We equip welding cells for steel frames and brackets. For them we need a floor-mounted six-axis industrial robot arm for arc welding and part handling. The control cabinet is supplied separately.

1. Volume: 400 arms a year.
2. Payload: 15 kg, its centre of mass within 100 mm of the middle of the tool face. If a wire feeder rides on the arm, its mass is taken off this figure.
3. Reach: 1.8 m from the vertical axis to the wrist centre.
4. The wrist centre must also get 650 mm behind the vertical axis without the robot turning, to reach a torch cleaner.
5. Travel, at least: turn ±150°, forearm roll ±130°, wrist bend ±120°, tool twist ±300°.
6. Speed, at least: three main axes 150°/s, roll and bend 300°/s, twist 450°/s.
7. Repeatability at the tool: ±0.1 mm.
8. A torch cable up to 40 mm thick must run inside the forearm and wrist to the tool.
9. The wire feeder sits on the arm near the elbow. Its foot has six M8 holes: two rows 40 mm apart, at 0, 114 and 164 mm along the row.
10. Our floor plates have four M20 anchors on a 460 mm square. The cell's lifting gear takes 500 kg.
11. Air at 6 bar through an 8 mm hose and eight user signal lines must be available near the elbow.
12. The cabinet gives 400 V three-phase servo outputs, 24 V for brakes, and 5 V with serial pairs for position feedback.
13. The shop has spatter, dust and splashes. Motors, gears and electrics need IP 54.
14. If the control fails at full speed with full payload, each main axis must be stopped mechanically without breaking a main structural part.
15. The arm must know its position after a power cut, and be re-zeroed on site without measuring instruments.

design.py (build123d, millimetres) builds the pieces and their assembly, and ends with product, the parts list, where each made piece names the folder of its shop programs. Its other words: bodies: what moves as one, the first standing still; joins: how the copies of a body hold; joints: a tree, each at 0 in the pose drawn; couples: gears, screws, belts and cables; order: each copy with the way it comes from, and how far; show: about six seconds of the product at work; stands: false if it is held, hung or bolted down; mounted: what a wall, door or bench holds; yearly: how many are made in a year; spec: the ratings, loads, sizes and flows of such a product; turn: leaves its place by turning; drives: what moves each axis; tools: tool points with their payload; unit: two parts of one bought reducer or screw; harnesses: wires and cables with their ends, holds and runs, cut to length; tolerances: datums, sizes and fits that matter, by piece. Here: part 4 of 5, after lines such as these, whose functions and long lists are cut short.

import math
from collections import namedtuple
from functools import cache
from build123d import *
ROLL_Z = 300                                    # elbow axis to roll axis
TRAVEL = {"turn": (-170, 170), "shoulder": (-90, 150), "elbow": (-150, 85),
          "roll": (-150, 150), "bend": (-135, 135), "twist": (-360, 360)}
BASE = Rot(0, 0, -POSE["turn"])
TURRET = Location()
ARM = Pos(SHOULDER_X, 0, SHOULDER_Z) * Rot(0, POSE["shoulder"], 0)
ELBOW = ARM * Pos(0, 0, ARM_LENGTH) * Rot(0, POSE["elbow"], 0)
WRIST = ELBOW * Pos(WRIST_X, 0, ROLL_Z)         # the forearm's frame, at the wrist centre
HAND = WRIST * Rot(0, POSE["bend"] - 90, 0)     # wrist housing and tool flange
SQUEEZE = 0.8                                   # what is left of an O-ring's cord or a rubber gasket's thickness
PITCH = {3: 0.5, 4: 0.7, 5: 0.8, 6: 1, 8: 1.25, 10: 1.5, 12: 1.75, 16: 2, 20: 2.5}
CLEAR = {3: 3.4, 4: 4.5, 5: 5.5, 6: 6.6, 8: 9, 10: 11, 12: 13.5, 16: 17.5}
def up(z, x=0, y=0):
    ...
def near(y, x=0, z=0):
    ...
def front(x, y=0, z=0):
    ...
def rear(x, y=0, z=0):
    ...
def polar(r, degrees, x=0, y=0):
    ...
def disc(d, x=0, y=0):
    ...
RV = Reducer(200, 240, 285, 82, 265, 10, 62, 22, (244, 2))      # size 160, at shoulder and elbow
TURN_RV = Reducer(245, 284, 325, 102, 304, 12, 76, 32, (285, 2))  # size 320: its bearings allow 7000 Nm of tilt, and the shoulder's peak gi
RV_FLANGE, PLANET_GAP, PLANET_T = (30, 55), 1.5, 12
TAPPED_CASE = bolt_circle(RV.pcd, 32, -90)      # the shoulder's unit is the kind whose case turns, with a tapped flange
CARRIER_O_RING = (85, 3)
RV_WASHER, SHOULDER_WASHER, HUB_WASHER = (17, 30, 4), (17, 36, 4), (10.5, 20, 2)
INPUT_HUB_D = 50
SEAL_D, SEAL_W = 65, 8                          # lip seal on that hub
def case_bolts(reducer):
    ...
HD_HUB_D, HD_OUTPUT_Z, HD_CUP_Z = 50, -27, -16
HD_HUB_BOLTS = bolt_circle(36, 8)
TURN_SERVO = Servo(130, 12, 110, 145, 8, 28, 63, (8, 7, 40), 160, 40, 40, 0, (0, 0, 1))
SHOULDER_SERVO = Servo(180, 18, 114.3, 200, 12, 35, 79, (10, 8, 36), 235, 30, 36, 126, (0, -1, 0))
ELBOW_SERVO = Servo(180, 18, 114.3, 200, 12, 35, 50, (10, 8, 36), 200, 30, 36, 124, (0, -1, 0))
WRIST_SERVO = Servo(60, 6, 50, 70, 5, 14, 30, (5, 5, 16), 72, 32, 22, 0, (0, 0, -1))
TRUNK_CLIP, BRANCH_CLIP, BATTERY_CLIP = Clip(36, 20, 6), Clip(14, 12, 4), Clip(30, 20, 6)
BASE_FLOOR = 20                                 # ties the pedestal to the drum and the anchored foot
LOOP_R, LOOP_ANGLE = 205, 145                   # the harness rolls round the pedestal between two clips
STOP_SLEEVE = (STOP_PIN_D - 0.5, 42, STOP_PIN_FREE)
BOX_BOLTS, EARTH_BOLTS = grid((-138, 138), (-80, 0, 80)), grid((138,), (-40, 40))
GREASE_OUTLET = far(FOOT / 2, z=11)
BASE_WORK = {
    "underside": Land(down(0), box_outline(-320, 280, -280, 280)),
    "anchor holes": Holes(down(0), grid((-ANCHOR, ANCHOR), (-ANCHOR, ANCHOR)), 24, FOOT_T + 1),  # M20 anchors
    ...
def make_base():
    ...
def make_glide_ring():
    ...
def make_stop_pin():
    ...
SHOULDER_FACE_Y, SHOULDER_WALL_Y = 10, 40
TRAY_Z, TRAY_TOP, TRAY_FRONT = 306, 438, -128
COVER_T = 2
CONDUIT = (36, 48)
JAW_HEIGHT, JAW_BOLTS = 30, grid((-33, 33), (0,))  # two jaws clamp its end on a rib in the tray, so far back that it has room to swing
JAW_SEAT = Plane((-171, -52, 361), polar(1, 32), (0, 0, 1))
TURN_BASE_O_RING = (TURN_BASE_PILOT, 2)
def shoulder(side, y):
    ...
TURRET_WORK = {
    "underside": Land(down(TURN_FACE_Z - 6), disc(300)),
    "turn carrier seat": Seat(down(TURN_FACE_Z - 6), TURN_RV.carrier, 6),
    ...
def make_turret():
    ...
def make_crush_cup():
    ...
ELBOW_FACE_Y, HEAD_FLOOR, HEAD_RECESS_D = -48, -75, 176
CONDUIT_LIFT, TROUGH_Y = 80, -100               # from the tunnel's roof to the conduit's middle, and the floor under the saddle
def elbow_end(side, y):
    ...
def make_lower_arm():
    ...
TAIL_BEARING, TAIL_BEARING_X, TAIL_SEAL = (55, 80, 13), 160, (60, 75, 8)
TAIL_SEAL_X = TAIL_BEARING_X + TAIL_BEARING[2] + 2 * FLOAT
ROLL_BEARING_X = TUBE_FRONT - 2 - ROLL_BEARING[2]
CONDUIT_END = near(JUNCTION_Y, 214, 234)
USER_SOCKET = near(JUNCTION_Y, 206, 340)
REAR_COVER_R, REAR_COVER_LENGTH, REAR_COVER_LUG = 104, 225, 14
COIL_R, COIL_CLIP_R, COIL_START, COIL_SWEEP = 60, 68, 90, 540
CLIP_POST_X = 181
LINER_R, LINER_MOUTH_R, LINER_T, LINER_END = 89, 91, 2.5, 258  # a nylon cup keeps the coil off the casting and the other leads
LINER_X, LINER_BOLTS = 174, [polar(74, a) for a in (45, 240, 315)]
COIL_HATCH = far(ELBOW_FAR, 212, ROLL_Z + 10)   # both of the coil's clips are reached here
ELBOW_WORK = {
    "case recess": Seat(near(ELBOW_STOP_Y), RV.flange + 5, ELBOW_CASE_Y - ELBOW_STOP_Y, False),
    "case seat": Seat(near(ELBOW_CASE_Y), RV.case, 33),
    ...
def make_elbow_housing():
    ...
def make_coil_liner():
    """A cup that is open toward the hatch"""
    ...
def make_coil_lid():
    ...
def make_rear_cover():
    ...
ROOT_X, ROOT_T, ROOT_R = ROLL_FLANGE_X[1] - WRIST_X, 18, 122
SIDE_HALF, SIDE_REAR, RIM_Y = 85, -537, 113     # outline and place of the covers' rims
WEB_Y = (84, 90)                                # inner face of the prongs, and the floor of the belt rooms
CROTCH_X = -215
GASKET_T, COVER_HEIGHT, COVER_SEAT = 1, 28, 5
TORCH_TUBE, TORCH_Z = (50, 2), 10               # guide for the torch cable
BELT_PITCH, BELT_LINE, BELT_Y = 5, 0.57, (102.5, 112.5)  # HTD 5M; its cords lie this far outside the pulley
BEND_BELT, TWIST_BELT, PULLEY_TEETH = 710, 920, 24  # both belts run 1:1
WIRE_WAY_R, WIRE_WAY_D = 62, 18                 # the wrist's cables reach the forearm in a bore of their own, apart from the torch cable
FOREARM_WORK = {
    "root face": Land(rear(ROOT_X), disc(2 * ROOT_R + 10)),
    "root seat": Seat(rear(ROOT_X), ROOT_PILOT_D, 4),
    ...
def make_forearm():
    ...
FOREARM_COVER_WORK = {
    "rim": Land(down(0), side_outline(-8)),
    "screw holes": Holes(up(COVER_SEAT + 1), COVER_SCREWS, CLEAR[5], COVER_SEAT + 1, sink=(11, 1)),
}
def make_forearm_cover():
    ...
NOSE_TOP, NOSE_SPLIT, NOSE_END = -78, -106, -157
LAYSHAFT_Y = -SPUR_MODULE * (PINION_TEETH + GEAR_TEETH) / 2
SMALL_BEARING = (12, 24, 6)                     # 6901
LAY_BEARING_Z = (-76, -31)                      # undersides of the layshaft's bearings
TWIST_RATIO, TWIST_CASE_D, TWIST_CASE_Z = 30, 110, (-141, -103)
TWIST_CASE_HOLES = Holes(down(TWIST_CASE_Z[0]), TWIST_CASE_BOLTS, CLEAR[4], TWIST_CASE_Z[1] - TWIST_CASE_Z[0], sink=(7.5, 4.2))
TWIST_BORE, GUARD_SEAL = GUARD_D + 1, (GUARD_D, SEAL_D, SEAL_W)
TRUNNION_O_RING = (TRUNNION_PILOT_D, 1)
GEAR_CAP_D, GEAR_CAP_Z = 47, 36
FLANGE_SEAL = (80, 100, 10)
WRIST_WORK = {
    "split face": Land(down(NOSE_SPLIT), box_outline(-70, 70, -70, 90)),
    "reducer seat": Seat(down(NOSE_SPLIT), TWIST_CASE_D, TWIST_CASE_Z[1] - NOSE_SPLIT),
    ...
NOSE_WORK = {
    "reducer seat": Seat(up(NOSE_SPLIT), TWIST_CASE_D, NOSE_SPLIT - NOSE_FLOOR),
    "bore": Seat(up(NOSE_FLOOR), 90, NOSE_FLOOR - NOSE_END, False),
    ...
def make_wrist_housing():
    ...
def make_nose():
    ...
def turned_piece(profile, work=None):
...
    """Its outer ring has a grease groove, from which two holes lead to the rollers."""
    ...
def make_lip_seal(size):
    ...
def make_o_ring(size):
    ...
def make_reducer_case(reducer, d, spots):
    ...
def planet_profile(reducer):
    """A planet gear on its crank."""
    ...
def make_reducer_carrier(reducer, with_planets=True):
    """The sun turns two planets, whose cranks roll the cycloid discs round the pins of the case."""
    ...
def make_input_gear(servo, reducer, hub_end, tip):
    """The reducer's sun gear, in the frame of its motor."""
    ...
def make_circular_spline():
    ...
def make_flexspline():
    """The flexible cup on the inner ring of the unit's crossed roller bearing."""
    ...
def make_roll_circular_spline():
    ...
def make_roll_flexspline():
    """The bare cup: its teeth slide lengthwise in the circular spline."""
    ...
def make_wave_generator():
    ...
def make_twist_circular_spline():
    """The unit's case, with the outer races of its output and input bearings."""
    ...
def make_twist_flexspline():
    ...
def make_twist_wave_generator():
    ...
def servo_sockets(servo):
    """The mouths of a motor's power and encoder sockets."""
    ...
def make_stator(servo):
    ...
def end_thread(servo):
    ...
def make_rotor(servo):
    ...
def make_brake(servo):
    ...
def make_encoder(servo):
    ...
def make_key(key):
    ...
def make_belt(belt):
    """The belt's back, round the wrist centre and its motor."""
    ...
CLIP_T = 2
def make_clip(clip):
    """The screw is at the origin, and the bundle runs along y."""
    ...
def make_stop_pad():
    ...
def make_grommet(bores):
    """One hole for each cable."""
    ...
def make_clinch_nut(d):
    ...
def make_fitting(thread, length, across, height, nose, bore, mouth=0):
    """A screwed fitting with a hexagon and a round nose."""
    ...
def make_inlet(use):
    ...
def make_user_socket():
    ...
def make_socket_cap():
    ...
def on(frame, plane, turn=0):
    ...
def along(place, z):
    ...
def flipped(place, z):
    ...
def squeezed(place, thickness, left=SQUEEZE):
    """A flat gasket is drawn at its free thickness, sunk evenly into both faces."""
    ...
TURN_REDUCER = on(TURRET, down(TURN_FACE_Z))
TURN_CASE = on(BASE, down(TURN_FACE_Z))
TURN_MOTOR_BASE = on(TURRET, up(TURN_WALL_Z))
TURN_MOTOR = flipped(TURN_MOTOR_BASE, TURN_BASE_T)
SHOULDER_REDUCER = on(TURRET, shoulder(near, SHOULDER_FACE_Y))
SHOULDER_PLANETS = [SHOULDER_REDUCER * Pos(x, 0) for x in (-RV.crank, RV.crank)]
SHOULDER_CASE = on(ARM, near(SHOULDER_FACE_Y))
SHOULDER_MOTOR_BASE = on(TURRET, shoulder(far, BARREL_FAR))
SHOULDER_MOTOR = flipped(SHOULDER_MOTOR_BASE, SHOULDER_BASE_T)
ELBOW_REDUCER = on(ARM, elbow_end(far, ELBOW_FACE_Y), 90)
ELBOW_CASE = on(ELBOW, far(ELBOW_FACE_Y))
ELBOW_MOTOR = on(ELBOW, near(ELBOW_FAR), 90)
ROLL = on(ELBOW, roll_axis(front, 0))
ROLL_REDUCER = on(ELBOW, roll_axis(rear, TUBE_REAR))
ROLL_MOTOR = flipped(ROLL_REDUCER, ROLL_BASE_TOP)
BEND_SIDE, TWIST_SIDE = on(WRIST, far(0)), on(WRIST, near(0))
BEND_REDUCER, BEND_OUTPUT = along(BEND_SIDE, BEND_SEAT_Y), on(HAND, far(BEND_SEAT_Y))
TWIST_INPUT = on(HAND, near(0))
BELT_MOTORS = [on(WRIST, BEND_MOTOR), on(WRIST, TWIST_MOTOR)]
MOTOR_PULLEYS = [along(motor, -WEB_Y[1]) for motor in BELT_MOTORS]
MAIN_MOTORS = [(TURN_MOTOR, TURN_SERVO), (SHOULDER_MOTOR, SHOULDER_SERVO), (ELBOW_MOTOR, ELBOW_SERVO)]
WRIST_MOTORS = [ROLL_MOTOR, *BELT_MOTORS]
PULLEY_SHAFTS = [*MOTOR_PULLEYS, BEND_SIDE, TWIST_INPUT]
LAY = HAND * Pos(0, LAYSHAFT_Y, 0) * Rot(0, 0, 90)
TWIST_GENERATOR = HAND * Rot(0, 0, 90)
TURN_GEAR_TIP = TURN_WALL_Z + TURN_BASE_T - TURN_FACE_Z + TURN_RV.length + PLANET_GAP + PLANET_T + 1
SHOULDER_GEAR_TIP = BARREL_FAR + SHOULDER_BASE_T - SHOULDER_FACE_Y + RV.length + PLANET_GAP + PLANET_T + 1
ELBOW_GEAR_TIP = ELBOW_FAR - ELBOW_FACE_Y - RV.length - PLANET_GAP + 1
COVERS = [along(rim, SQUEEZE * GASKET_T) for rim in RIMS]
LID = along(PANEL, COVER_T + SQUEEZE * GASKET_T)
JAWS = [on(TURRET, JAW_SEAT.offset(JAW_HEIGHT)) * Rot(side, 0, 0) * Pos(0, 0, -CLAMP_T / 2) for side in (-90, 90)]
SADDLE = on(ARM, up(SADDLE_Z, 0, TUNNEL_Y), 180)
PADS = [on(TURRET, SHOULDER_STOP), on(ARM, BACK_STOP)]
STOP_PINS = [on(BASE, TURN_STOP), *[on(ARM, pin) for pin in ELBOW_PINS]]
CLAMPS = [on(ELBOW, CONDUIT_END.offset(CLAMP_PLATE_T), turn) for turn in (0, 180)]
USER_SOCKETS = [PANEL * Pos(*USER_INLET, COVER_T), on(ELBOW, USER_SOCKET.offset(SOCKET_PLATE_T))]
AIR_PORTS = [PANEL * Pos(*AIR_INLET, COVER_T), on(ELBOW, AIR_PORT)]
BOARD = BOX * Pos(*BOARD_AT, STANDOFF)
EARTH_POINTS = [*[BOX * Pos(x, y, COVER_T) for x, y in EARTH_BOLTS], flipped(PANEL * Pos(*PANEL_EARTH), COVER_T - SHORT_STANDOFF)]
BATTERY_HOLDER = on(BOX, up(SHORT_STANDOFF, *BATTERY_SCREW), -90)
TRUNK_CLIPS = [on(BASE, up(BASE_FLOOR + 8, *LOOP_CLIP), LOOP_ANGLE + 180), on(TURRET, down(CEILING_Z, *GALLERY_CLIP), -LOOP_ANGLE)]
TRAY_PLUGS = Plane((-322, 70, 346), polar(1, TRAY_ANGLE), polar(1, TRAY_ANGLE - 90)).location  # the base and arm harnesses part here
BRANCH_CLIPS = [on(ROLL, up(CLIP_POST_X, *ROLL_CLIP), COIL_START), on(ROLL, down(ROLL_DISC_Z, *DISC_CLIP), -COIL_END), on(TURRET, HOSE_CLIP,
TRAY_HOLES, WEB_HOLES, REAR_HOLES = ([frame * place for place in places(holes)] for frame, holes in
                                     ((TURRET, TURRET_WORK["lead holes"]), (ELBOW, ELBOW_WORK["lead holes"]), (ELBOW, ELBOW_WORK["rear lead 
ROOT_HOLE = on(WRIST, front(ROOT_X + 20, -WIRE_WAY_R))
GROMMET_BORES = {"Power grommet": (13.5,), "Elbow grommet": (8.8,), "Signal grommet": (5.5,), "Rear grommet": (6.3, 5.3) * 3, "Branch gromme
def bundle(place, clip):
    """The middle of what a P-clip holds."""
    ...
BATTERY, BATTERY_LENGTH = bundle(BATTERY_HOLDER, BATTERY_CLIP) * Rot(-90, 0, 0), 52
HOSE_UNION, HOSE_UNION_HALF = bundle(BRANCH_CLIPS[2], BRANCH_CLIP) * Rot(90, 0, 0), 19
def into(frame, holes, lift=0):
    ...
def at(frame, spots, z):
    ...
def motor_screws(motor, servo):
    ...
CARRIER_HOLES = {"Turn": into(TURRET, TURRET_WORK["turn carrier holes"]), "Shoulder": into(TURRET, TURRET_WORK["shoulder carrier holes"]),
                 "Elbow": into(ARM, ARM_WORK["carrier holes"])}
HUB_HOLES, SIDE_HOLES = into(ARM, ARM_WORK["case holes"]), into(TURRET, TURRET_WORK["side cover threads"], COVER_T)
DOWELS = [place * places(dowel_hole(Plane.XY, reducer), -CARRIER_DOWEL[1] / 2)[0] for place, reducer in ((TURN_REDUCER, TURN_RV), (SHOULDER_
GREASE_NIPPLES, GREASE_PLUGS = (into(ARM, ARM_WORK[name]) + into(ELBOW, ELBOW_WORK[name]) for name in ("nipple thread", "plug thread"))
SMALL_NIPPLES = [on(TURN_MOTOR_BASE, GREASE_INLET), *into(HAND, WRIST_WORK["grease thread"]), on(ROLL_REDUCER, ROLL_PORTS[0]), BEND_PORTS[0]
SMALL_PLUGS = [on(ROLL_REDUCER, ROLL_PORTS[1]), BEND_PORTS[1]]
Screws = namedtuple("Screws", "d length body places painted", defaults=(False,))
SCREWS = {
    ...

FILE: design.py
    "Elbow case screw": Screws(10, 45, "elbow housing", into(ELBOW, ELBOW_WORK["case threads"], RV_FLANGE[1] - RV_FLANGE[0]), True),
    "Elbow stop screw": Screws(16, 25, "elbow housing", into(ELBOW, ELBOW_WORK["front stop thread"]) + into(ELBOW, ELBOW_WORK["rear stop thread"]), True),
    "Gauge screw": Screws(10, 10, "elbow housing", into(ELBOW, ELBOW_WORK["gauge thread"]), True),
    "Elbow motor screw": Screws(12, 35, "elbow housing", motor_screws(ELBOW_MOTOR, ELBOW_SERVO)),
    "Elbow gear screw": Screws(8, 50, "elbow rotor", [along(ELBOW_MOTOR, ELBOW_GEAR_TIP)]),
    "Clamp screw": Screws(6, 30, "elbow housing", [place for clamp in CLAMPS for place in into(clamp, CLAMP_WORK["screw holes"])], True),
    "Socket plate screw": Screws(6, 14, "elbow housing", into(ELBOW, ELBOW_WORK["socket plate threads"], SOCKET_PLATE_T), True),
    "User socket screw": Screws(3, 8, "elbow housing", at(USER_SOCKETS[1], SOCKET_BOLTS, 3)),
    "Elbow clip screw": Screws(4, 12, "elbow housing", [along(BRANCH_CLIPS[0], CLIP_T)]),
    "Liner screw": Screws(4, 12, "elbow housing", at(ROLL, LINER_BOLTS, LINER_X + LINER_T)),
    "Coil lid screw": Screws(5, 12, "elbow housing", into(ELBOW, ELBOW_WORK["hatch threads"], COVER_T), True),
    "Retainer screw": Screws(5, 20, "elbow housing", into(ROLL, RETAINER_WORK["screw holes"])),
    "Roll reducer screw": Screws(4, 40, "elbow housing", into(ROLL_REDUCER, ROLL_BASE_WORK["screw holes"])),
    "Roll motor screw": Screws(5, 16, "elbow housing", motor_screws(ROLL_MOTOR, WRIST_SERVO)),
    "Roll generator screw": Screws(5, 12, "roll rotor", [flipped(ROLL_REDUCER, WAVE_FLOOR - 4)]),
    "Rear cover screw": Screws(6, 25, "elbow housing", into(ELBOW, ELBOW_WORK["rear cover threads"], REAR_COVER_LUG), True),
    "Roll hub screw": Screws(6, 25, "forearm", at(ROLL_REDUCER, HD_HUB_BOLTS, HD_CUP_Z)),
    "Disc clip screw": Screws(4, 10, "forearm", [along(BRANCH_CLIPS[1], CLIP_T)]),
    "Journal screw": Screws(8, 40, "forearm", into(ROLL, ROLL_FLANGE_WORK["screw holes"])),
    "Root screw": Screws(8, 30, "forearm", into(ROLL, ROLL_FLANGE_WORK["forearm threads"], ROOT_T), True),
    "Bend motor screw": Screws(5, 12, "forearm", motor_screws(BELT_MOTORS[0], WRIST_SERVO)),
    "Twist motor screw": Screws(5, 12, "forearm", motor_screws(BELT_MOTORS[1], WRIST_SERVO)),
    "Bend plate screw": Screws(5, 14, "forearm", into(WRIST, FOREARM_WORK["bend plate threads"], MOTOR_PLATE_T)),
    "Twist plate screw": Screws(5, 14, "forearm", into(WRIST, FOREARM_WORK["twist plate threads"], MOTOR_PLATE_T)),
    "Bend reducer screw": Screws(4, 30, "forearm", into(BEND_SIDE, INPUT_COVER_WORK["screw holes"])),
    "Holder screw": Screws(4, 10, "forearm", into(TWIST_SIDE, HOLDER_WORK["screw holes"])),
    "Near cover screw": Screws(5, 16, "forearm", into(COVERS[0], FOREARM_COVER_WORK["screw holes"]), True),
    "Far cover screw": Screws(5, 16, "forearm", into(COVERS[1], FOREARM_COVER_WORK["screw holes"]), True),
    "Bend motor pulley screw": Screws(5, 14, "bend rotor", [along(PULLEY_SHAFTS[0], CAP_TOP)]),
    "Twist motor pulley screw": Screws(5, 14, "twist rotor", [along(PULLEY_SHAFTS[1], CAP_TOP)]),
    "Bend pulley screw": Screws(5, 14, "bend input", [along(BEND_SIDE, CAP_TOP)]),
    "Twist pulley screw": Screws(5, 14, "twist input", [along(TWIST_SIDE, CAP_TOP)]),
    "Bend generator screw": Screws(5, 12, "bend input", [flipped(BEND_REDUCER, WAVE_FLOOR - 4)]),
    "Bend hub screw": Screws(6, 25, "wrist", at(BEND_OUTPUT, HD_HUB_BOLTS, HD_CUP_Z)),
    "Trunnion screw": Screws(5, 14, "wrist", into(TWIST_INPUT, TRUNNION_WORK["screw holes"])),
    "Nose screw": Screws(6, 40, "wrist", into(HAND, NOSE_WORK["screw holes"])),
    "Vent screw": Screws(8, 10, "wrist", into(HAND, WRIST_WORK["vent thread"]), True),
    "Wheel screw": Screws(4, 12, "layshaft", [along(LAY, WHEEL_Z[1] + WHEEL_WASHER[2])]),
    "Twist gear screw": Screws(3, 12, "twist generator", into(TWIST_GENERATOR, TWIST_GEAR_WORK["screw holes"])),
    "Twist reducer screw": Screws(4, 45, "wrist", into(HAND, TWIST_CASE_HOLES)),
    "Flange screw": Screws(5, 20, "tool flange", into(HAND, TOOL_FLANGE_WORK["screw holes"])),
}


def screws(name):
    row = SCREWS[name]
    return [place * make_screw(row.d, row.length) for place in row.places]


if __name__ == "__main__":
    planet, dowel = turned_piece(planet_profile(RV)), make_diamond_pin()
    generator = make_wave_generator()
    stator, rotor, brake, encoder = (make(WRIST_SERVO) for make in (make_stator, make_rotor, make_brake, make_encoder))
    roll_inner, roll_outer = make_roll_bearing()
    tail_inner, tail_outer = make_tail_bearing()
    trunnion_inner, trunnion_outer = make_bearing(TRUNNION_BEARING)
    input_inner, input_outer = make_bearing(INPUT_BEARING)
    lay_inner, lay_outer = make_bearing(SMALL_BEARING)
    input_sides, input_seal = ((BEND_SIDE, BEND_BEARING_Z), (TWIST_SIDE, PINION_BEARING_Z)), make_lip_seal(INPUT_SEAL)
    input_bearings = [along(side, z) for side, inner in input_sides for z in (inner, OUTER_BEARING_Z)]
    hub_seal, case_ring, carrier_ring = make_lip_seal((INPUT_HUB_D, SEAL_D, SEAL_W)), make_o_ring(RV.o_ring), make_o_ring(CARRIER_O_RING)
    hub_seals = [flipped(TURN_MOTOR_BASE, TURN_SEAL_Z + SEAL_W), on(TURRET, shoulder(near, SHOULDER_WALL_Y)), flipped(on(ELBOW, ELBOW_WORK["seal seat"].plane), 0)]
    main_key, small_key = make_key(SHOULDER_SERVO.key), make_key(WRIST_SERVO.key)
    belt_pulley, pulley_cap, motor_plate = make_belt_pulley(), make_pulley_cap(), make_motor_plate()
    cover, gasket, clamp, jaw = make_forearm_cover(), make_cover_gasket(), make_conduit_clamp(), make_conduit_jaw()
    trunk_clip, branch_clip, pad = make_clip(TRUNK_CLIP), make_clip(BRANCH_CLIP), make_stop_pad()
    grommets = {name: make_grommet(bores) for name, bores in GROMMET_BORES.items()}
    user_socket, air_union = make_user_socket(), make_fitting(16, 12, 36, 10, (26, 12), 5, 12)
    clinch = {d: make_clinch_nut(d) for d in CLINCH_BODY}
    standoff, short_standoff = make_washer((3, CLINCH_HOLE[3], STANDOFF)), make_washer((6, CLINCH_HOLE[6], SHORT_STANDOFF))
    box_spacer, toothed_washer, shoulder_washer, hub_washer, motor_spacer = map(make_washer, (BOX_SPACER, TOOTHED_WASHER, SHOULDER_WASHER, HUB_WASHER, MOTOR_SPACER))
    box_end, panel_spacer, carrier_washer, input_spacer = make_box_end(), make_washer(PANEL_SPACER), make_washer(RV_WASHER), make_washer(INPUT_SPACER)
    nipple, small_nipple, grease_plug = make_fitting(10, 8, 12, 5, (6.5, 6), 2), make_fitting(6, 6, 9, 4, (6.5, 8), 2), make_plug(10)
    small_plug, thread_plug = make_plug(6), ring((12, -10, 0), (17, 0, 4))
    stop_pin, stop_sleeve, crush_cup = make_stop_pin(), make_washer(STOP_SLEEVE), make_crush_cup()
    assembly = Compound(children=[
        BASE * make_base(),  # Base-1
        along(BASE, BASE_FLOOR) * make_glide_ring(),  # Glide ring-1
        *[place * stop_pin for place in STOP_PINS],  # Stop pin
        *[place * stop_sleeve for place in STOP_PINS],  # Stop sleeve
        *[place * box_spacer for place in at(BOX, BOX_BOLTS + EARTH_BOLTS, -BOX_SPACER[2])],  # Box spacer
        *[place * toothed_washer for place in EARTH_POINTS],  # Toothed washer
        BOX * make_connector_box(),  # Connector box-1
        *[on(BOX, front(x)) * box_end for x in (-BOX_HALF, BOX_INNER)],  # Box end
        squeezed(on(BASE, BASE_WORK["neck face"].plane), MEMBRANE_T) * make_box_membrane(),  # Box membrane-1
        squeezed(along(BOX, BOX_DEPTH), FOAM_T, PANEL_SPACER[2] / FOAM_T) * make_panel_gasket(),  # Panel gasket-1
        *[place * panel_spacer for place in at(BOX, PANEL_SCREWS, BOX_DEPTH)],  # Panel spacer
        PANEL * make_connector_panel(),  # Connector panel-1
        squeezed(along(PANEL, COVER_T), GASKET_T) * make_lid_gasket(),  # Lid gasket-1
        LID * make_battery_lid(),  # Battery lid-1
        on(BASE, GREASE_OUTLET) * make_plug(12),  # Large grease plug-1
        BOARD * make_battery_board(),  # Battery board-1
        *[place * standoff for place in at(BOX, BOARD_POSTS, 0)],  # Standoff
        BATTERY_HOLDER * make_clip(BATTERY_CLIP),  # Battery clip-1
        BATTERY * ring((BATTERY_CLIP.d, -BATTERY_LENGTH / 2, BATTERY_LENGTH / 2)),  # Battery-1
        *[flipped(place, 0) * clinch[3] for place in at(PANEL, USER_INLET_SCREWS, 0)],  # Clinch nut M3
        *[flipped(place, 0) * clinch[4] for place in at(PANEL, INLET_SCREWS + HATCH_SCREWS, 0)],  # Clinch nut M4
        *[flipped(place, 0) * clinch[5] for place in at(BOX, PANEL_SCREWS, BOX_DEPTH - COVER_T)],  # Clinch nut M5
        *[along(place, -SHORT_STANDOFF) * short_standoff for place in (BATTERY_HOLDER, EARTH_POINTS[2])],  # Short standoff
        PANEL * Pos(*INLETS["encoder"], COVER_T) * make_inlet("encoder"),  # Cabinet socket-1
        PANEL * Pos(*INLETS["power"], COVER_T) * make_inlet("power"),  # Power socket-1
        *[place * user_socket for place in USER_SOCKETS],  # User socket
        USER_SOCKETS[1] * make_socket_cap(),  # Socket cap-1
        *[place * air_union for place in AIR_PORTS],  # Air union
        along(AIR_PORTS[0], -COVER_T - 8) * flat_piece(hexagon(24), [disc(16)], 8),  # Union nut-1
        *[place * crush_cup for place in PADS],  # Crush cup
        *[place * pad for place in PADS],  # Stop pad
        *[place * trunk_clip for place in TRUNK_CLIPS],  # Trunk clip
        *[place * branch_clip for place in BRANCH_CLIPS],  # Branch clip
        along(HOSE_UNION, -HOSE_UNION_HALF) * make_washer((8, BRANCH_CLIP.d, 2 * HOSE_UNION_HALF)),  # Hose union-1
        TRAY_HOLES[0] * grommets["Power grommet"],  # Power grommet-1
        WEB_HOLES[1] * grommets["Elbow grommet"],  # Elbow grommet-1
        REAR_HOLES[0] * grommets["Rear grommet"],  # Rear grommet-1
        *[place * grommets["Branch grommet"] for place in (REAR_HOLES[1], ROOT_HOLE)],  # Branch grommet
        *[place * grommets["Signal grommet"] for place in (TRAY_HOLES[1], WEB_HOLES[0])],  # Signal grommet
        TURRET * make_turret(),  # Turret-1
        on(TURRET, up(TRAY_TOP)) * make_top_cover(),  # Top cover-1
        TURRET * make_side_cover(),  # Side cover-1
        SIDE_HOLES[-1] * make_washer(COLLAR),  # Cover washer-1
        *[place * thread_plug for place in into(TURRET, TURRET_WORK["lifting threads"])],  # Thread plug
        TURN_CASE * make_reducer_case(TURN_RV, CLEAR[TURN_RV.screw], case_bolts(TURN_RV)),  # Turn reducer case-1
        TURN_REDUCER * make_reducer_carrier(TURN_RV),  # Turn reducer carrier-1
        SHOULDER_CASE * make_reducer_case(RV, RV.screw, TAPPED_CASE),  # Tapped reducer case-1
        SHOULDER_REDUCER * make_reducer_carrier(RV, with_planets=False),  # Shoulder reducer carrier-1

        *[place * planet for place in SHOULDER_PLANETS],  # Shoulder reducer planet
        ELBOW_CASE * make_reducer_case(RV, CLEAR[RV.screw], case_bolts(RV)),  # Reducer case-1
        ELBOW_REDUCER * make_reducer_carrier(RV),  # Reducer carrier-1
        *[place * dowel for place in DOWELS],  # Carrier dowel
        along(TURN_CASE, RV_FLANGE[1] - SQUEEZE * TURN_RV.o_ring[1] / 2) * make_o_ring(TURN_RV.o_ring),  # Turn case O ring-1
        *[along(place, RV_FLANGE[1] - SQUEEZE * RV.o_ring[1] / 2) * case_ring for place in (SHOULDER_CASE, ELBOW_CASE)],  # Case O ring
        *[along(place, SQUEEZE * CARRIER_O_RING[1] / 2) * carrier_ring for place in (TURN_REDUCER, SHOULDER_REDUCER, ELBOW_REDUCER)],  # Carrier O ring
        *[place * carrier_washer for place in CARRIER_HOLES["Turn"]],  # Turn washer
        *[place * shoulder_washer for place in CARRIER_HOLES["Shoulder"]],  # Shoulder washer
        *[place * hub_washer for place in HUB_HOLES],  # Hub washer
        *[place * carrier_washer for place in CARRIER_HOLES["Elbow"]],  # Elbow washer
        along(TURN_MOTOR_BASE, -SQUEEZE * TURN_BASE_O_RING[1] / 2) * make_o_ring(TURN_BASE_O_RING),  # Motor base O ring-1
        *[place * hub_seal for place in hub_seals],  # Hub seal
        TURN_MOTOR_BASE * make_turn_motor_base(),  # Turn motor base-1
        TURN_MOTOR * make_stator(TURN_SERVO),  # Turn stator-1
        TURN_MOTOR * make_rotor(TURN_SERVO),  # Turn rotor-1
        TURN_MOTOR * make_brake(TURN_SERVO),  # Turn brake-1
        TURN_MOTOR * make_encoder(TURN_SERVO),  # Turn encoder-1
        TURN_MOTOR * key_place(TURN_SERVO.shaft, TURN_SERVO.key, TURN_SERVO.reach) * make_key(TURN_SERVO.key),  # Turn key-1
        TURN_MOTOR * make_input_gear(TURN_SERVO, TURN_RV, 72, TURN_GEAR_TIP),  # Turn input gear-1
        SHOULDER_MOTOR_BASE * make_shoulder_motor_base(),  # Shoulder motor base-1
        SHOULDER_MOTOR * make_stator(SHOULDER_SERVO),  # Shoulder stator-1
        SHOULDER_MOTOR * make_rotor(SHOULDER_SERVO),  # Shoulder rotor-1
        SHOULDER_MOTOR * make_brake(SHOULDER_SERVO),  # Shoulder brake-1
        SHOULDER_MOTOR * make_encoder(SHOULDER_SERVO),  # Shoulder encoder-1
        SHOULDER_MOTOR * make_input_gear(SHOULDER_SERVO, RV, 150, SHOULDER_GEAR_TIP),  # Shoulder input gear-1
        *[motor * key_place(servo.shaft, servo.key, servo.reach) * main_key for motor, servo in MAIN_MOTORS[1:]],  # Main key
        ARM * make_lower_arm(),  # Lower arm-1
        on(ARM, elbow_end(near, HEAD_FLOOR)) * make_elbow_cap(),  # Elbow cap-1
        *[place * nipple for place in GREASE_NIPPLES],  # Grease nipple
        *[place * grease_plug for place in GREASE_PLUGS],  # Grease plug
        *[place * jaw for place in JAWS],  # Conduit jaw
        along(SADDLE, -SADDLE_T / 2) * make_arm_saddle(),  # Arm saddle-1
        ELBOW * make_elbow_housing(),  # Elbow housing-1
        ELBOW_MOTOR * make_stator(ELBOW_SERVO),  # Elbow stator-1
        ELBOW_MOTOR * make_rotor(ELBOW_SERVO),  # Elbow rotor-1
        ELBOW_MOTOR * make_brake(ELBOW_SERVO),  # Elbow brake-1
        ELBOW_MOTOR * make_encoder(ELBOW_SERVO),  # Elbow encoder-1
        ELBOW_MOTOR * make_input_gear(ELBOW_SERVO, RV, 60, ELBOW_GEAR_TIP),  # Elbow input gear-1
        on(ELBOW, CONDUIT_END) * make_clamp_plate(),  # Clamp plate-1
        *[place * clamp for place in CLAMPS],  # Conduit clamp
        on(ELBOW, USER_SOCKET) * make_socket_plate(),  # Socket plate-1
        ROLL_REDUCER * make_rear_cover(),  # Rear cover-1
        ROLL_REDUCER * make_roll_motor_base(),  # Roll motor base-1
        ROLL_REDUCER * make_roll_circular_spline(),  # Roll circular spline-1
        ROLL_REDUCER * make_roll_flexspline(),  # Roll flexspline-1
        ROLL_REDUCER * generator,  # Roll wave generator-1
        BEND_REDUCER * make_circular_spline(),  # Circular spline-1
        BEND_OUTPUT * make_flexspline(),  # Flexspline-1
        BEND_REDUCER * generator,  # Wave generator-1
        *[place * stator for place in WRIST_MOTORS],  # Wrist stator
        *[place * rotor for place in WRIST_MOTORS],  # Wrist rotor
        *[place * brake for place in WRIST_MOTORS],  # Wrist brake
        *[place * encoder for place in WRIST_MOTORS],  # Wrist encoder
        *[place * key_place(WRIST_SERVO.shaft, WRIST_SERVO.key, SHAFT_END) * small_key for place in (along(ROLL_MOTOR, -WEB_Y[1]), *PULLEY_SHAFTS)],  # Small key
        ROLL * make_roll_shaft(),  # Roll shaft-1
        along(ROLL, ROLL_BEARING_X) * roll_inner,  # Roll bearing inner ring-1
        along(ROLL, ROLL_BEARING_X) * roll_outer,  # Roll bearing outer ring-1
        along(ROLL, TAIL_BEARING_X) * tail_inner,  # Tail bearing inner ring-1
        along(ROLL, TAIL_BEARING_X) * tail_outer,  # Tail bearing outer ring-1
        ROLL * make_tail_spacer(),  # Tail spacer-1
        flipped(ROLL, TAIL_SEAL_X + TAIL_SEAL[2]) * make_lip_seal(TAIL_SEAL),  # Tail seal-1
        ROLL * make_coil_liner(),  # Coil liner-1
        on(ELBOW, COIL_HATCH) * make_coil_lid(),  # Coil lid-1
        ROLL * make_roll_retainer(),  # Roll retainer-1
        flipped(ROLL, RETAINER_TOP) * make_lip_seal(ROLL_SEAL),  # Roll seal-1
        ROLL * make_roll_flange(),  # Roll flange-1
        WRIST * make_forearm(),  # Forearm-1
        on(WRIST, rear(CROTCH_X, z=TORCH_Z)) * make_torch_tube(),  # Torch tube-1
        *[squeezed(along(TWIST_SIDE, z), GASKET_T) * gasket for z in (RIM_Y, -RIM_Y - SQUEEZE * GASKET_T)],  # Cover gasket
        *[place * cover for place in COVERS],  # Forearm cover
        *[place * motor_plate for place in BELT_MOTORS],  # Motor plate
        *[along(place, PULLEY_Z[0] - MOTOR_SPACER[2]) * motor_spacer for place in MOTOR_PULLEYS],  # Motor spacer
        *[place * belt_pulley for place in PULLEY_SHAFTS],  # Belt pulley
        *[place * pulley_cap for place in PULLEY_SHAFTS],  # Pulley cap
        along(TWIST_SIDE, -BELT_Y[1]) * make_belt(BEND_BELT),  # Bend belt-1
        along(TWIST_SIDE, BELT_Y[0]) * make_belt(TWIST_BELT),  # Twist belt-1
        BEND_SIDE * make_bend_input_cover(),  # Bend input cover-1
        BEND_SIDE * make_bend_shaft(),  # Bend shaft-1
        BEND_SIDE * key_place(WRIST_SERVO.shaft, SHORT_KEY, BEND_KEY_END) * make_key(SHORT_KEY),  # Short key-1
        *[place * input_inner for place in input_bearings],  # Input bearing inner ring
        *[place * input_outer for place in input_bearings],  # Input bearing outer ring
        along(BEND_SIDE, OUTER_BEARING_Z - INPUT_SPACER[2]) * input_spacer,  # Input spacer-1
        along(TWIST_SIDE, OUTER_BEARING_Z - PINION_SPACER[2]) * make_washer(PINION_SPACER),  # Pinion spacer-1
        *[flipped(side, inner - 0.5) * input_seal for side, inner in input_sides],  # Input seal
        HAND * make_wrist_housing(),  # Wrist housing-1
        along(TWIST_SIDE, TRUNNION_Z - SQUEEZE * TRUNNION_O_RING[1] / 2) * make_o_ring(TRUNNION_O_RING),  # Trunnion O ring-1
        TWIST_INPUT * make_trunnion(),  # Trunnion-1
        along(TWIST_SIDE, TRUNNION_BEARING_Z) * trunnion_inner,  # Trunnion bearing inner ring-1
        along(TWIST_SIDE, TRUNNION_BEARING_Z) * trunnion_outer,  # Trunnion bearing outer ring-1
        TWIST_SIDE * make_trunnion_holder(),  # Trunnion holder-1
        flipped(TWIST_INPUT, -LAYSHAFT_Y) * make_bevel_pinion(),  # Bevel pinion-1
        along(TWIST_SIDE, PINION_BACK) * make_washer(PINION_SHIM),  # Pinion shim-1
        LAY * make_bevel_wheel(),  # Bevel wheel-1
        along(LAY, WHEEL_SHIM_Z) * make_washer(WHEEL_SHIM),  # Wheel shim-1
        LAY * make_layshaft(),  # Layshaft-1
        along(LAY, SLEEVE_Z) * make_layshaft_sleeve(),  # Layshaft sleeve-1
        along(LAY, SLEEVE_Z + SLEEVE_LENGTH) * make_washer(LAY_SHIM),  # Layshaft shim-1
        LAY * key_place(LAY_END_D, LAY_KEY, LAY_TOP) * make_key(LAY_KEY),  # Wheel key-1
        along(LAY, WHEEL_Z[1]) * make_washer(WHEEL_WASHER),  # Wheel washer-1
        *[along(LAY, z) * lay_inner for z in LAY_BEARING_Z],  # Layshaft bearing inner ring
        *[along(LAY, z) * lay_outer for z in LAY_BEARING_Z],  # Layshaft bearing outer ring
        along(LAY, GEAR_CAP_Z) * ring((GEAR_CAP_D, -7, 0), inside=[(GEAR_CAP_D - 4, -7, -2), (0, -2, 0)]),  # Gear cap-1
        *[place * small_nipple for place in SMALL_NIPPLES],  # Small grease nipple
        *[place * small_plug for place in SMALL_PLUGS],  # Small grease plug
        TWIST_GENERATOR * make_twist_gear(),  # Twist gear-1
        TWIST_GENERATOR * make_twist_wave_generator(),  # Twist wave generator-1
        HAND * make_twist_circular_spline(),  # Twist circular spline-1
        HAND * make_twist_flexspline(),  # Twist flexspline-1
        HAND * make_nose(),  # Nose-1
        along(HAND, NOSE_END) * make_lip_seal(FLANGE_SEAL),  # Flange seal-1
        HAND * make_tool_flange(),  # Tool flange-1
        HAND * make_guard_tube(),  # Guard tube-1
        along(on(HAND, WRIST_WORK["seal seat"].plane), -SEAL_W) * make_lip_seal(GUARD_SEAL),  # Guard seal-1
        *screws("Box screw"),  # Box screw
        *screws("Board screw"),  # Board screw
        *screws("Battery screw"),  # Battery screw
        *screws("Earth screw"),  # Earth screw
        *screws("Panel screw"),  # Panel screw
        *screws("Lid screw"),  # Lid screw
        *screws("Inlet screw"),  # Inlet screw
        *screws("User inlet screw"),  # User inlet screw
        *screws("Base clip screw"),  # Base clip screw
        *screws("Turn case screw"),  # Turn case screw
        *screws("Turret clip screw"),  # Turret clip screw
        *screws("Panel earth screw"),  # Panel earth screw
        *screws("Turn carrier screw"),  # Turn carrier screw
        *screws("Turn base screw"),  # Turn base screw
        *screws("Turn motor screw"),  # Turn motor screw
        *screws("Turn gear screw"),  # Turn gear screw
        *screws("Shoulder carrier screw"),  # Shoulder carrier screw
        *screws("Shoulder base screw"),  # Shoulder base screw
        *screws("Shoulder motor screw"),  # Shoulder motor screw
        *screws("Shoulder gear screw"),  # Shoulder gear screw
        *screws("Top cover screw"),  # Top cover screw
        *screws("Side cover screw"),  # Side cover screw
        *screws("Wing screw"),  # Wing screw
        *screws("Jaw screw"),  # Jaw screw
        *screws("Hose clip screw"),  # Hose clip screw
        *screws("Front pad screw"),  # Front pad screw
        *screws("Back pad screw"),  # Back pad screw
        *screws("Hub screw"),  # Hub screw
        *screws("Arm saddle screw"),  # Arm saddle screw
        *screws("Elbow carrier screw"),  # Elbow carrier screw
        *screws("Elbow case screw"),  # Elbow case screw
        *screws("Elbow stop screw"),  # Elbow stop screw
        *screws("Gauge screw"),  # Gauge screw
        *screws("Elbow motor screw"),  # Elbow motor screw
        *screws("Elbow gear screw"),  # Elbow gear screw
        *screws("Clamp screw"),  # Clamp screw
        *screws("Socket plate screw"),  # Socket plate screw
        *screws("User socket screw"),  # User socket screw
        *screws("Elbow clip screw"),  # Elbow clip screw
        *screws("Liner screw"),  # Liner screw
        *screws("Coil lid screw"),  # Coil lid screw
        *screws("Retainer screw"),  # Retainer screw
        *screws("Roll reducer screw"),  # Roll reducer screw
        *screws("Roll motor screw"),  # Roll motor screw
        *screws("Roll generator screw"),  # Roll generator screw
        *screws("Rear cover screw"),  # Rear cover screw
        *screws("Roll hub screw"),  # Roll hub screw
        *screws("Disc clip screw"),  # Disc clip screw
        *screws("Journal screw"),  # Journal screw
        *screws("Root screw"),  # Root screw
        *screws("Bend motor screw"),  # Bend motor screw
        *screws("Twist motor screw"),  # Twist motor screw
        *screws("Bend plate screw"),  # Bend plate screw
        *screws("Twist plate screw"),  # Twist plate screw
        *screws("Bend reducer screw"),  # Bend reducer screw
        *screws("Holder screw"),  # Holder screw
        *screws("Near cover screw"),  # Near cover screw
        *screws("Far cover screw"),  # Far cover screw
        *screws("Bend motor pulley screw"),  # Bend motor pulley screw
        *screws("Twist motor pulley screw"),  # Twist motor pulley screw
        *screws("Bend pulley screw"),  # Bend pulley screw
        *screws("Twist pulley screw"),  # Twist pulley screw
        *screws("Bend generator screw"),  # Bend generator screw
        *screws("Bend hub screw"),  # Bend hub screw
        *screws("Trunnion screw"),  # Trunnion screw
        *screws("Nose screw"),  # Nose screw
        *screws("Vent screw"),  # Vent screw
        *screws("Wheel screw"),  # Wheel screw
        *screws("Twist gear screw"),  # Twist gear screw
        *screws("Twist reducer screw"),  # Twist reducer screw
        *screws("Flange screw"),  # Flange screw
    ])


# ---------------------------------------------------------------- wiring
# The cabinet is left out. Its rails, and what they feed:
#   400 V three-phase from six servo stages, through the power socket: turn 8.9 A, shoulder 12 A (8.5 A at its reducer's rating), elbow 5.4 A, wrist motors 1.4 A each
#   24 V from six brake outputs, through the same socket and cables: 1 A at most each
#   5 V, 0.6 A and six RS-485 pairs through the encoder socket to the battery board (fuse 2 A), and on to the encoders
#   3.6 V from the battery through that board, which keeps the encoders' count while the cabinet is off
#   24 V, 2 A for the user and air at 6 bar, straight through to the elbow housing
# Every cable is screened. The motor cables' screens go to earth at motor and cabinet; the encoder cables' go to the frame through the board's standoffs too.
# The frame is earthed by a lead of its own from the power socket's leading PE terminal, and the panel by a second one.
# The stop buttons act in the cabinet on two channels: they cut the servo stages and let the brakes fall in.
def spot(place, x=0, y=0, z=0):
    return [round(v, 3) for v in (place * Pos(x, y, z)).position]


def way(place, x=0, y=0, z=0):
    return [round(v, 6) for v in (place * Pos(x, y, z)).position - place.position]


def led(place, *points):
    return [spot(place, *point) for point in points]


def end(copy, kind, place, **more):
    return {"on": copy, "by": kind, "at": spot(place), "out": way(place, z=1), "row": way(place, x=1), **more}


def inline(kind, place, body, mate):
    return {"by": kind, "at": spot(place), "out": way(place, z=1), "row": way(place, x=1), "body": body, "mates": mate, "fitted_in_place": True}


def earth(k, copy, out):
    return end(copy, "ring M6", on(EARTH_POINTS[k], Plane((0, 0, TOOTHED_WASHER[2]), (0, 0, 1), out)))


def hold(place, along, copy=None):
    return {**({"by": copy} if copy else {}), "at": spot(place), "along": way(place, *along)}


AXES = list(TRAVEL)
LINK_NETS = ["+5V", "+5V", *[f"D{k}P" for k in range(1, 7)], "SCREEN", "GND", "GND", *[f"D{k}N" for k in range(1, 7)], "SCREEN"]
ENCODER_NETS = ["+5VF", "GND", "D{}P", "D{}N", "VBAT", "GND", "SCREEN"]
USER_NETS = [*[f"USER{k}" for k in range(1, 9)], "USER_SCREEN"]
MOTORS = [*[(place, servo, f"{axis.title()} {{}}-1") for (place, servo), axis in zip(MAIN_MOTORS, AXES)],
          *[(place, WRIST_SERVO, f"Wrist {{}}-{k + 1}") for k, place in enumerate(WRIST_MOTORS)]]
MOTOR_AMPS = (8.9, 12, 5.4, 1.4, 1.4, 1.4)
POWER_CABLES = [("6x2.5", 13.5), ("6x2.5", 13.5), ("6x1", 8.8), *[("6x0.34", 6.5)] * 3]
POWER_CORES = [("U{}", "brown"), ("V{}", "black"), ("W{}", "grey"), ("PE", "green-yellow"), ("BRAKE{}", "white"), ("BRAKE{}_RETURN", "blue"), ("SCREEN{}", "silver")]
PE_TERMINAL = 47                                # beside the power insert's 46 pins
# The three harnesses part under the rear cover and in the turret's tray. There each motor cable has a round 630 V coupler of its own,
# the encoder and user lines (24 V at most) share a separate plug, and the hose has a push-in union.
TRAY_COUPLERS = {"elbow coupler": ("M23 8", 630, 0, 0), "roll coupler": ("M17 8", 630, 27, 0), "bend coupler": ("M17 8", 630, -27, 0), "twist coupler": ("M17 8", 630, 27, -20),
                 "signal plug": ("heavy-duty 40", 250, 0, 38)}  # kind, volts, place in the row
TRAY_ROW = {**{name: row[2:] for name, row in TRAY_COUPLERS.items()}, "union": (44, -16)}
ROUND_PINS = (1, 4, 3, 2, 5, 6, 7)              # standard 8-pole servo power insert: 1 U, 2 the leading PE, 3 W, 4 V; A to D count as 5 to 8
WRIST_PLUGS = {"power": ("Mini-Fit 2x7", ELBOW * Pos(55, 64, ROLL_Z)), "encoder": ("Micro-Fit 2x7", ELBOW * Pos(15, 64, ROLL_Z))}
USER_PINS = 28                                  # in the signal plug, the user lines follow four encoders


def motor_ends(*axes):
    ends = {}
    for axis in axes:
        place, servo, copy = MOTORS[AXES.index(axis)]
        power, signal = (on(place, mouth) for mouth in servo_sockets(servo))
        small, words = servo is WRIST_SERVO, {"keyed": "numbered sleeve", "fitted_in_place": True}  # housings go on behind the grommets
        ends[f"{axis} power"] = end(copy.format("encoder" if small else "stator"), "Mini-Fit 2x4" if small else "M23 8", power, **words)
        if axis == "turn":
            ends["turn power"].update(exit=[-1, 0, 0], row=[0, 1, 0])  # an angled plug
        ends[f"{axis} encoder"] = end(copy.format("encoder"), "Micro-Fit 2x4" if small else "M17 8", signal, **words)
    return ends


def tray_ends(turn, other):
    return {name: {**inline(kind, TRAY_PLUGS * Pos(x, y) * Rot(turn, 0, 0), "turret", f"{other}.{name}"), "volts": volts, "keyed": "numbered sleeve", "after": "Jaw screw-1"}
            for name, (kind, volts, x, y) in TRAY_COUPLERS.items()}


def in_line(plug, before=0):
    """A plug whose pins take the cores in turn, after so many others."""
    return plug, range(before + 1, before + 10)


def cable(kind, d, cores, start, finish):
    """Each end is a plug and its pins. The last core is the screen's drain wire."""
    return {"kind": kind, "d": d, "from": start[0], "to": finish[0],
            "cores": [[net, str(a), str(b), colour, amps] for (net, colour, amps), a, b in zip(cores, start[1], finish[1])]}


def signal_cores(nets, amps):
    return [*[(net, colour, amps) for net, colour in zip(nets[:-1], ("red", "black", "blue", "white", "orange", "brown", "green", "grey"))], (nets[-1], "silver", 0)]


def motor_cables(stage):
    """What the base (0), arm (1) or forearm (2) harness holds of each motor's two cables."""
    cables = []
    for k, (axis, (size, d), amps) in enumerate(zip(AXES, POWER_CABLES, MOTOR_AMPS)):
        power = [(net.format(k + 1), colour, load) for (net, colour), load in zip(POWER_CORES, (amps, amps, amps, 0, 1, 1, 0))]
        signal = signal_cores([net.format(k + 1) for net in ENCODER_NETS], 0.1)
        power_plugs = [in_line("power", 7 * k), (f"{axis} coupler", ROUND_PINS), in_line("wrist power", 7 * (k - 4)),
                       (f"{axis} power", ROUND_PINS) if k < len(MAIN_MOTORS) else in_line(f"{axis} power")]
        signal_plugs = [in_line(f"{axis} link"), in_line("signal plug", 7 * (k - 2)), in_line("wrist encoder", 7 * (k - 4)), in_line(f"{axis} encoder")]
        for plugs, *made in ((power_plugs, f"{size} screened robot cable 600 V", d, power), (signal_plugs, "6x0.14 twisted pair screened robot cable", 5.5, signal)):
            if stage <= k // 2:
                cables.append(cable(*made, plugs[stage], plugs[stage + 1 if stage < k // 2 else -1]))
    return cables


def user_lines(start, finish, air_start, air_finish):
    return [cable("8x0.25 screened robot cable", 7, signal_cores(USER_NETS, 2), start, finish), {"kind": "PU hose", "d": 8, "from": air_start, "to": air_finish}]


CONDUIT_WAY = JAW_SEAT.location * Pos(0, CLAMP_T / 2 - 2, JAW_HEIGHT)  # the conduit fills the jaws' whole width
COIL_X = (CLIP_POST_X + BRANCH_CLIP.d / 2 + CLIP_T, ROLL_DISC_Z - BRANCH_CLIP.d / 2 - CLIP_T)
COIL = [(*polar(COIL_R, COIL_START - COIL_SWEEP * k / 24), COIL_X[0] + (COIL_X[1] - COIL_X[0]) * k / 24) for k in range(1, 24)]
HARNESSES = [
    {"name": "Base", "after": "Box screw-1",
     "ends": {**motor_ends("turn", "shoulder"), **{f"{axis} link": {"board": "Battery board-1", "ref": f"J{k + 2}", "keyed": "numbered sleeve"} for k, axis in enumerate(AXES)},
              "power": end("Connector panel-1", f"heavy-duty {PE_TERMINAL}", flipped(PANEL * Pos(*INLETS["power"]), COVER_T - 14), drawn="Power socket-1", amps=16, fitted_in_place=True),
              "user in": end("User socket-1", "solder", flipped(USER_SOCKETS[0], -12), pitch=3),
              "air in": end("Air union-1", "fitting", flipped(AIR_PORTS[0], -12)),
              "earth": earth(1, "Earth screw-2", (1, 0, 0)),
              "union": end("Hose union-1", "fitting", flipped(HOSE_UNION, -HOSE_UNION_HALF), after="Jaw screw-1"), **tray_ends(180, "Arm")},
     "holds": {"box": hold(BOX * Pos(*TRUNK_HOLE, -SQUEEZE * MEMBRANE_T / 2), (0, 0, -1), "Box membrane-1"),
               "board": hold(BOX * Pos(-105, 10, 72), (1, 0, 0)),
               "floor": {**hold(bundle(TRUNK_CLIPS[0], TRUNK_CLIP), (0, 1, 0), "Trunk clip-1"), "after": "Base clip screw-1"},
               "deck": {**hold(bundle(TRUNK_CLIPS[1], TRUNK_CLIP), (0, -1, 0), "Trunk clip-2"), "after": "Turret clip screw-1"},
               "tray": hold(Pos(-206, 8, 338), (-0.1, -0.96, 0.26)),
               "turret power": {**hold(along(TRAY_HOLES[0], -2), (0, 0, 1), "Power grommet-1"), "after": "Shoulder motor screw-1"},
               "turret signal": {**hold(along(TRAY_HOLES[1], -2), (0, 0, 1), "Signal grommet-1"), "after": "Shoulder motor screw-1"}},
     "runs": [["power", 200, *led(BOX, (108, 13, 54), (32, -3, 46)), "box"], ["power", 200, *led(BOX, (165, 25, 60), (205, 35, 30)), "earth"],
              ["user in", 170, *led(BOX, (42, -45, 50)), "box"], ["air in", 215, *led(BOX, (115, -45, 52), (35, -25, 44)), "box"],
              *[[f"{axis} link", (150, 105)[k % 2], "board"] for k, axis in enumerate(AXES)], {"via": ["board", 145, "box"], "cover": "ties"},
              {"via": ["box", 215, "floor", 1200, *led(BASE, *[(*polar(LOOP_R, angle), z) for angle, z in ((95, 44), (40, 44), (12, 80), (0, 163), (12, 246), (40, 280), (95, 281))]),
                       "deck", 136, "tray"], "cover": "braid"},
              ["tray", 515, [-245, -62, 348], [-322, -42, 372], [-318, 28, 408], [-235, 14, 420], "turn power"],
              ["tray", 260, [-190, -28, 342], [-150, -5, 365], [-110, 25, 430], "turn encoder"],
              ["tray", 695, [-245, -72, 356], [-325, -65, 388], [-362, 30, 408], [-340, 130, 410], [-260, 215, 390], "turret power", 425, [0, 300, 395], [78, 378, 510], "shoulder power"],
              ["tray", 675, [-245, -62, 368], [-322, -62, 400], [-358, 30, 420], [-330, 130, 420], [-245, 215, 395], "turret signal", 490, [20, 345, 400], [135, 450, 520], "shoulder encoder"],
              *[["tray", length, [-240, -48, 338], [-290 - x, -45, 340 + z], name] for (name, (x, z)), length in zip(TRAY_ROW.items(), (180, 235, 175, 235, 210, 285))]],
     "wires": [["PE", f"power.{PE_TERMINAL}", "earth.1", "2.5 mm2 green-yellow"]],
     "cables": [*motor_cables(0), *user_lines(in_line("user in"), in_line("signal plug", USER_PINS), "air in", "union")]},
    {"name": "Arm", "after": "Clamp plate-1",
     "ends": {**motor_ends("elbow", "roll"), **tray_ends(0, "Base"), "union": end("Hose union-1", "fitting", along(HOSE_UNION, HOSE_UNION_HALF), after="Jaw screw-1"),
              **{f"wrist {use}": inline(kind, flipped(place, 0), "elbow housing", f"Forearm.wrist {use}") for use, (kind, place) in WRIST_PLUGS.items()},
              "user out": end("User socket-2", "solder", flipped(USER_SOCKETS[1], -12), pitch=3),
              "air out": end("Air union-2", "fitting", flipped(AIR_PORTS[1], -12))},
     "holds": {"turret": {**hold(CONDUIT_WAY, (0, -1, 0), "Conduit jaw-2"), "after": "Jaw screw-1"},
               "tray": hold(Pos(-208, 70, 386), (0.1, -1, 0)),
               "arm": {**hold(SADDLE * Pos(0, -CONDUIT_LIFT), (0, 0, 1), "Arm saddle-1"), "after": "Arm saddle screw-1"},
               "elbow": {**hold(along(CLAMPS[0], CLAMP_T / 2), (0, 0, -1), "Conduit clamp-1"), "after": "Clamp screw-1"},
               "junction": hold(on(ELBOW, CONDUIT_END.offset(-20)), (0, 0, -1)),
               "web power": hold(along(WEB_HOLES[1], -2), (0, 0, 1), "Elbow grommet-1"),
               "web signal": hold(along(WEB_HOLES[0], -2), (0, 0, 1), "Signal grommet-2"),
               "rear": hold(along(REAR_HOLES[0], -2), (0, 0, 1), "Rear grommet-1")},

     "runs": [*[[name, length, [-295 - x, 185, 352 + z], [-235, 175, 376], "tray"] for (name, (x, z)), length in zip(TRAY_ROW.items(), (240, 290, 185, 300, 255, 350))],
              {"via": ["tray", 130, "turret"], "cover": "ties"},
              # The cables lie loose in a corrugated polyurethane conduit, which is a wear part.
              {"via": ["turret", 835, [-133, -127, 387], [-89, -208, 393], [-24, -253, 438], [45, -271, 498], [109, -264, 563], [155, -236, 638], [160, -189, 716], [123, -152, 791], "arm",
                       820, *led(ELBOW, (89, -222, -165), (60, -292, -115), (45, -335, -13), (95, -358, 88), (178, -343, 176), (211, -259, 223)), "elbow"], "cover": f"conduit {CONDUIT[0]}"},
              ["elbow", 35, "junction"],
              ["junction", 145, *led(ELBOW, (208, -98, 287)), "user out"], ["junction", 155, *led(ELBOW, (243, -100, 287)), "air out"],
              ["junction", 275, *led(ELBOW, (220, -66, 214), (222, -24, 185), (226, 30, 155)), "web power", 410, *led(ELBOW, (208, 190, 70), (197, 230, 0), (180, 265, -64), (141, 285, -117)), "elbow power"],
              ["junction", 285, *led(ELBOW, (207, -66, 214), (204, -24, 185), (200, 30, 155)), "web signal", 405, *led(ELBOW, (190, 205, 66), (180, 270, -5), (160, 325, -58), (115, 360, -82)), "elbow encoder"],
              {"via": ["junction", 125, *led(ELBOW, (194, -88, 256)), "rear"], "cover": "ties"},
              ["rear", 310, *led(ELBOW, (60, -62, 284), (0, -50, 280), (-58, -40, 284)), "roll power"],
              ["rear", 285, *led(ELBOW, (60, -62, 296), (0, -48, 308), (-58, -36, 312)), "roll encoder"],
              ["rear", 225, *led(ELBOW, (85, -48, 250), (62, 10, 234)), "wrist power"], ["rear", 255, *led(ELBOW, (60, -48, 252), (25, 10, 234)), "wrist encoder"]],
     "cables": [*motor_cables(1), *user_lines(in_line("signal plug", USER_PINS), in_line("user out"), "union", "air out")]},
    {"name": "Forearm", "after": "Roll bearing inner ring-1",
     "ends": {**motor_ends("bend", "twist"),
              **{f"wrist {use}": {**inline(kind, place, "elbow housing", f"Arm.wrist {use}"), "after": "Clamp plate-1"} for use, (kind, place) in WRIST_PLUGS.items()}},
     "holds": {"tail": {**hold(along(REAR_HOLES[1], -2), (0, 0, -1), "Branch grommet-1"), "after": "Elbow clip screw-1"},
               "wall": {**hold(bundle(BRANCH_CLIPS[0], BRANCH_CLIP), (0, -1, 0), "Branch clip-1"), "after": "Elbow clip screw-1"},
               "disc": {**hold(bundle(BRANCH_CLIPS[1], BRANCH_CLIP), (0, 1, 0), "Branch clip-2"), "after": "Disc clip screw-1"},
               "bore": hold(ROLL * Pos(-WIRE_WAY_R, 0, WIRE_BEND_Z + 10), (0, 0, 1)),
               "root": {**hold(along(ROOT_HOLE, -2), (0, 0, 1), "Branch grommet-2"), "after": "Root screw-1"},
               "tube": {"tie": "Torch tube-1", **hold(WRIST * Pos(-440, *polar(TORCH_TUBE[0] / 2 + 6, 190, 0, TORCH_Z)), (1, 0, 0)), "after": "Root screw-1"}},
     "runs": [["wrist power", 225, *led(ELBOW, (62, 10, 366), (85, -48, 350)), "tail"], ["wrist encoder", 255, *led(ELBOW, (25, 10, 366), (60, -48, 348)), "tail"],
              {"via": ["tail", 130, *led(ROLL, (*polar(COIL_CLIP_R + 2, 152), 178), (*polar(COIL_CLIP_R, 122), 190)), "wall"], "cover": "ties"},
              {"via": ["wall", 545, *led(ROLL, *COIL), "disc", 140, *led(ROLL, (*polar(WIRE_WAY_R, 218), 253), (*polar(WIRE_WAY_R - 2, 191), 264)), "bore"], "cover": "braid"},
              ["bore", 152, "root"],
              ["root", 275, *led(WRIST, (-475, -36, -30), (-462, 40, -46), (-432, 88, -46)), "twist power"],
              ["root", 300, *led(WRIST, (-478, -34, -40), (-462, 45, -58), (-422, 90, -56)), "twist encoder"],
              {"via": ["root", 94, "tube"], "cover": "ties"},
              ["tube", 215, *led(WRIST, (-365, -62, 0), (-318, -84, -28)), "bend power"], ["tube", 190, *led(WRIST, (-370, -58, 6), (-332, -78, -22)), "bend encoder"]],
     "cables": motor_cables(2)},
    {"name": "Panel earth", "after": "Toothed washer-1",
     "ends": {"frame": earth(0, "Earth screw-1", (1, 0, 0)), "panel": earth(2, "Panel earth screw-1", (0, -1, 0))},
     "runs": [["frame", 220, *led(BOX, (205, -25, 15), (220, 20, 55)), "panel"]],
     "wires": [["PE", "frame.1", "panel.1", "2.5 mm2 green-yellow"]]},
    {"name": "Encoder link", "after": "Twist pulley screw-1",
     "ends": {"socket": end("Connector panel-1", "heavy-duty 40", flipped(PANEL * Pos(*INLETS["encoder"]), COVER_T - 14), drawn="Cabinet socket-1", amps=16, fitted_in_place=True),
              "board": {"board": "Battery board-1", "ref": "J1"}},
     "runs": [{"via": ["socket", 220, *led(BOX, (-100, 60, 60), (-150, 75, 70)), "board"], "cover": "twisted"}],
     "wires": [[net, f"socket.{k + 1}", f"board.{k + 1}", "AWG24 " + {"+5V": "red", "GND": "black", "SCREEN": "grey"}.get(net, "blue" if net.endswith("P") else "white"), 0.3]
               for k, net in enumerate(LINK_NETS)]},
    {"name": "Battery lead", "after": "Box screw-1",
     "ends": {"battery": end("Battery-1", "lead", along(BATTERY, BATTERY_LENGTH / 2), pitch=4), "board": {"board": "Battery board-1", "ref": "J8"}},
     "runs": [["battery", 70, "board"]],
     "wires": [["BAT1", "battery.1", "board.1", "AWG24 red", 0.01], ["GND", "battery.2", "board.2", "AWG24 black", 0.01]]},
]

# ---------------------------------------------------------------- parts list, bodies and order of assembly
BLUE = "#2b7fd6 paint"
# Turret, lower arm, elbow housing, forearm and wrist housing are A356-T6 (yield 165 MPa at least); the grade is named without its temper
ALLOY, BAR, IRON, DUCTILE, RUBBER, FOAM, GLIDE, NYLON = "aluminium A356", "aluminium 6061-T6", "cast iron", "ductile iron", "rubber NBR", "foam", "PET", "PA6"
SHEET, PLATE, SHAFT_STEEL, ALLOY_STEEL, GEAR_STEEL = "steel DC01", "mild steel S235", "steel C45", "alloy steel 42CrMo4", "case-hardening steel 16MnCr5"
SOFT_BAR = "aluminium 5052-H32"
MADE = {
    "Base": (IRON, BLUE), "Turret": (ALLOY, BLUE), "Lower arm": (ALLOY, BLUE), "Elbow housing": (ALLOY, BLUE), "Rear cover": (ALLOY, BLUE),
    "Forearm": (ALLOY, BLUE), "Forearm cover": (ALLOY, BLUE), "Wrist housing": (ALLOY, BLUE), "Roll shaft": (DUCTILE, "dark grey paint"),
    "Connector box": (SHEET, BLUE), "Connector panel": (SHEET, BLUE), "Top cover": (SHEET, BLUE), "Side cover": (SHEET, BLUE),
    "Clamp plate": (BAR, BLUE), "Socket plate": (PLATE, BLUE), "Motor plate": (PLATE, "zinc steel"),
    "Box end": (SHEET, BLUE), "Battery lid": (SHEET, BLUE), "Panel gasket": (FOAM, "black rubber"), "Lid gasket": (RUBBER, "black rubber"),
    "Box membrane": (RUBBER, "black rubber"), "Cover gasket": (RUBBER, "black rubber"), "Battery board": ("FR4", "green plastic"),
    "Turn motor base": (BAR, "aluminium"), "Shoulder motor base": (BAR, BLUE), "Roll motor base": (BAR, "aluminium"), "Elbow cap": (BAR, BLUE),
    "Roll retainer": (BAR, BLUE), "Roll flange": (BAR, BLUE), "Torch tube": (BAR, "aluminium"), "Nose": (BAR, BLUE),
    "Conduit jaw": (BAR, "aluminium"), "Arm saddle": (BAR, "aluminium"), "Conduit clamp": (BAR, BLUE), "Stop pin": (PLATE, "zinc steel"), "Glide ring": (GLIDE, "white plastic"),
    "Belt pulley": (BAR, "aluminium"), "Pulley cap": (BAR, "aluminium"),
    "Bend input cover": (BAR, "aluminium"), "Trunnion holder": (BAR, "aluminium"), "Bend shaft": (SHAFT_STEEL, "steel"), "Trunnion": (SHAFT_STEEL, "steel"),
    "Bevel pinion": (GEAR_STEEL, "steel"), "Bevel wheel": (GEAR_STEEL, "steel"), "Layshaft": (GEAR_STEEL, "steel"), "Twist gear": (ALLOY_STEEL, "steel"),
    "Layshaft sleeve": (PLATE, "steel"), "Coil liner": (NYLON, "black plastic"), "Coil lid": (SHEET, BLUE), "Tool flange": (ALLOY_STEEL, "yellow zinc steel"),
    "Guard tube": (BAR, "aluminium"), "Tail spacer": (BAR, "aluminium"), "Crush cup": (SOFT_BAR, "aluminium"),
}
TURN_UNIT, SHOULDER_UNIT, ELBOW_UNIT = (f"cycloidal reducer {kind}, with angular contact main bearings and input gear" for kind in
                                        ("size 320, ratio 129, 3140 Nm, 7000 Nm of tilt", "size 160 with tapped case, ratio 121, 1570 Nm", "size 160, ratio 121, 1570 Nm"))
STRAIN_WAVE = "strain wave reducer size 25, ratio 80, 82 Nm, with crossed roller bearing"
STRAIN_WAVE_SET = "strain wave reducer size 25, ratio 80, 82 Nm, flanged component set with no output bearing"
TWIST_UNIT = f"large-bore strain wave reducer size 32, ratio {TWIST_RATIO}, 30 Nm and 48 at peak, {TWIST_BORE} bore, with crossed roller bearing"


def bought(name, material, finish, grams=None, threads=None):
    return {"bought": name, "material": material, "finish": finish, **({"grams": grams} if grams else {}), **({"threads": threads} if threads else {})}


def threads(d, z0, z1, spots=((0, 0),), male=False, fine=None):
    return [{"male": male, "d": d, "pitch": fine or PITCH[d], "from": [x, y, z0], "to": [x, y, z1]} for x, y in spots]


def servo_pieces(axis, servo, rating, holds, grams):
    name = f"AC servomotor 400 V {rating}, {servo.frame} frame, with shaft seal, 24 V holding brake of {holds} Nm and absolute encoder"
    d, depth = end_thread(servo)
    return {f"{axis} stator": bought(name, "aluminium", "black paint", grams[0]),
            f"{axis} rotor": bought(name, "steel", "steel", grams[1], threads(d, servo.reach, servo.reach - depth)),
            f"{axis} brake": bought(name, "steel", "black paint", grams[2]),
            f"{axis} encoder": bought(name, "aluminium", "black paint", grams[3])}
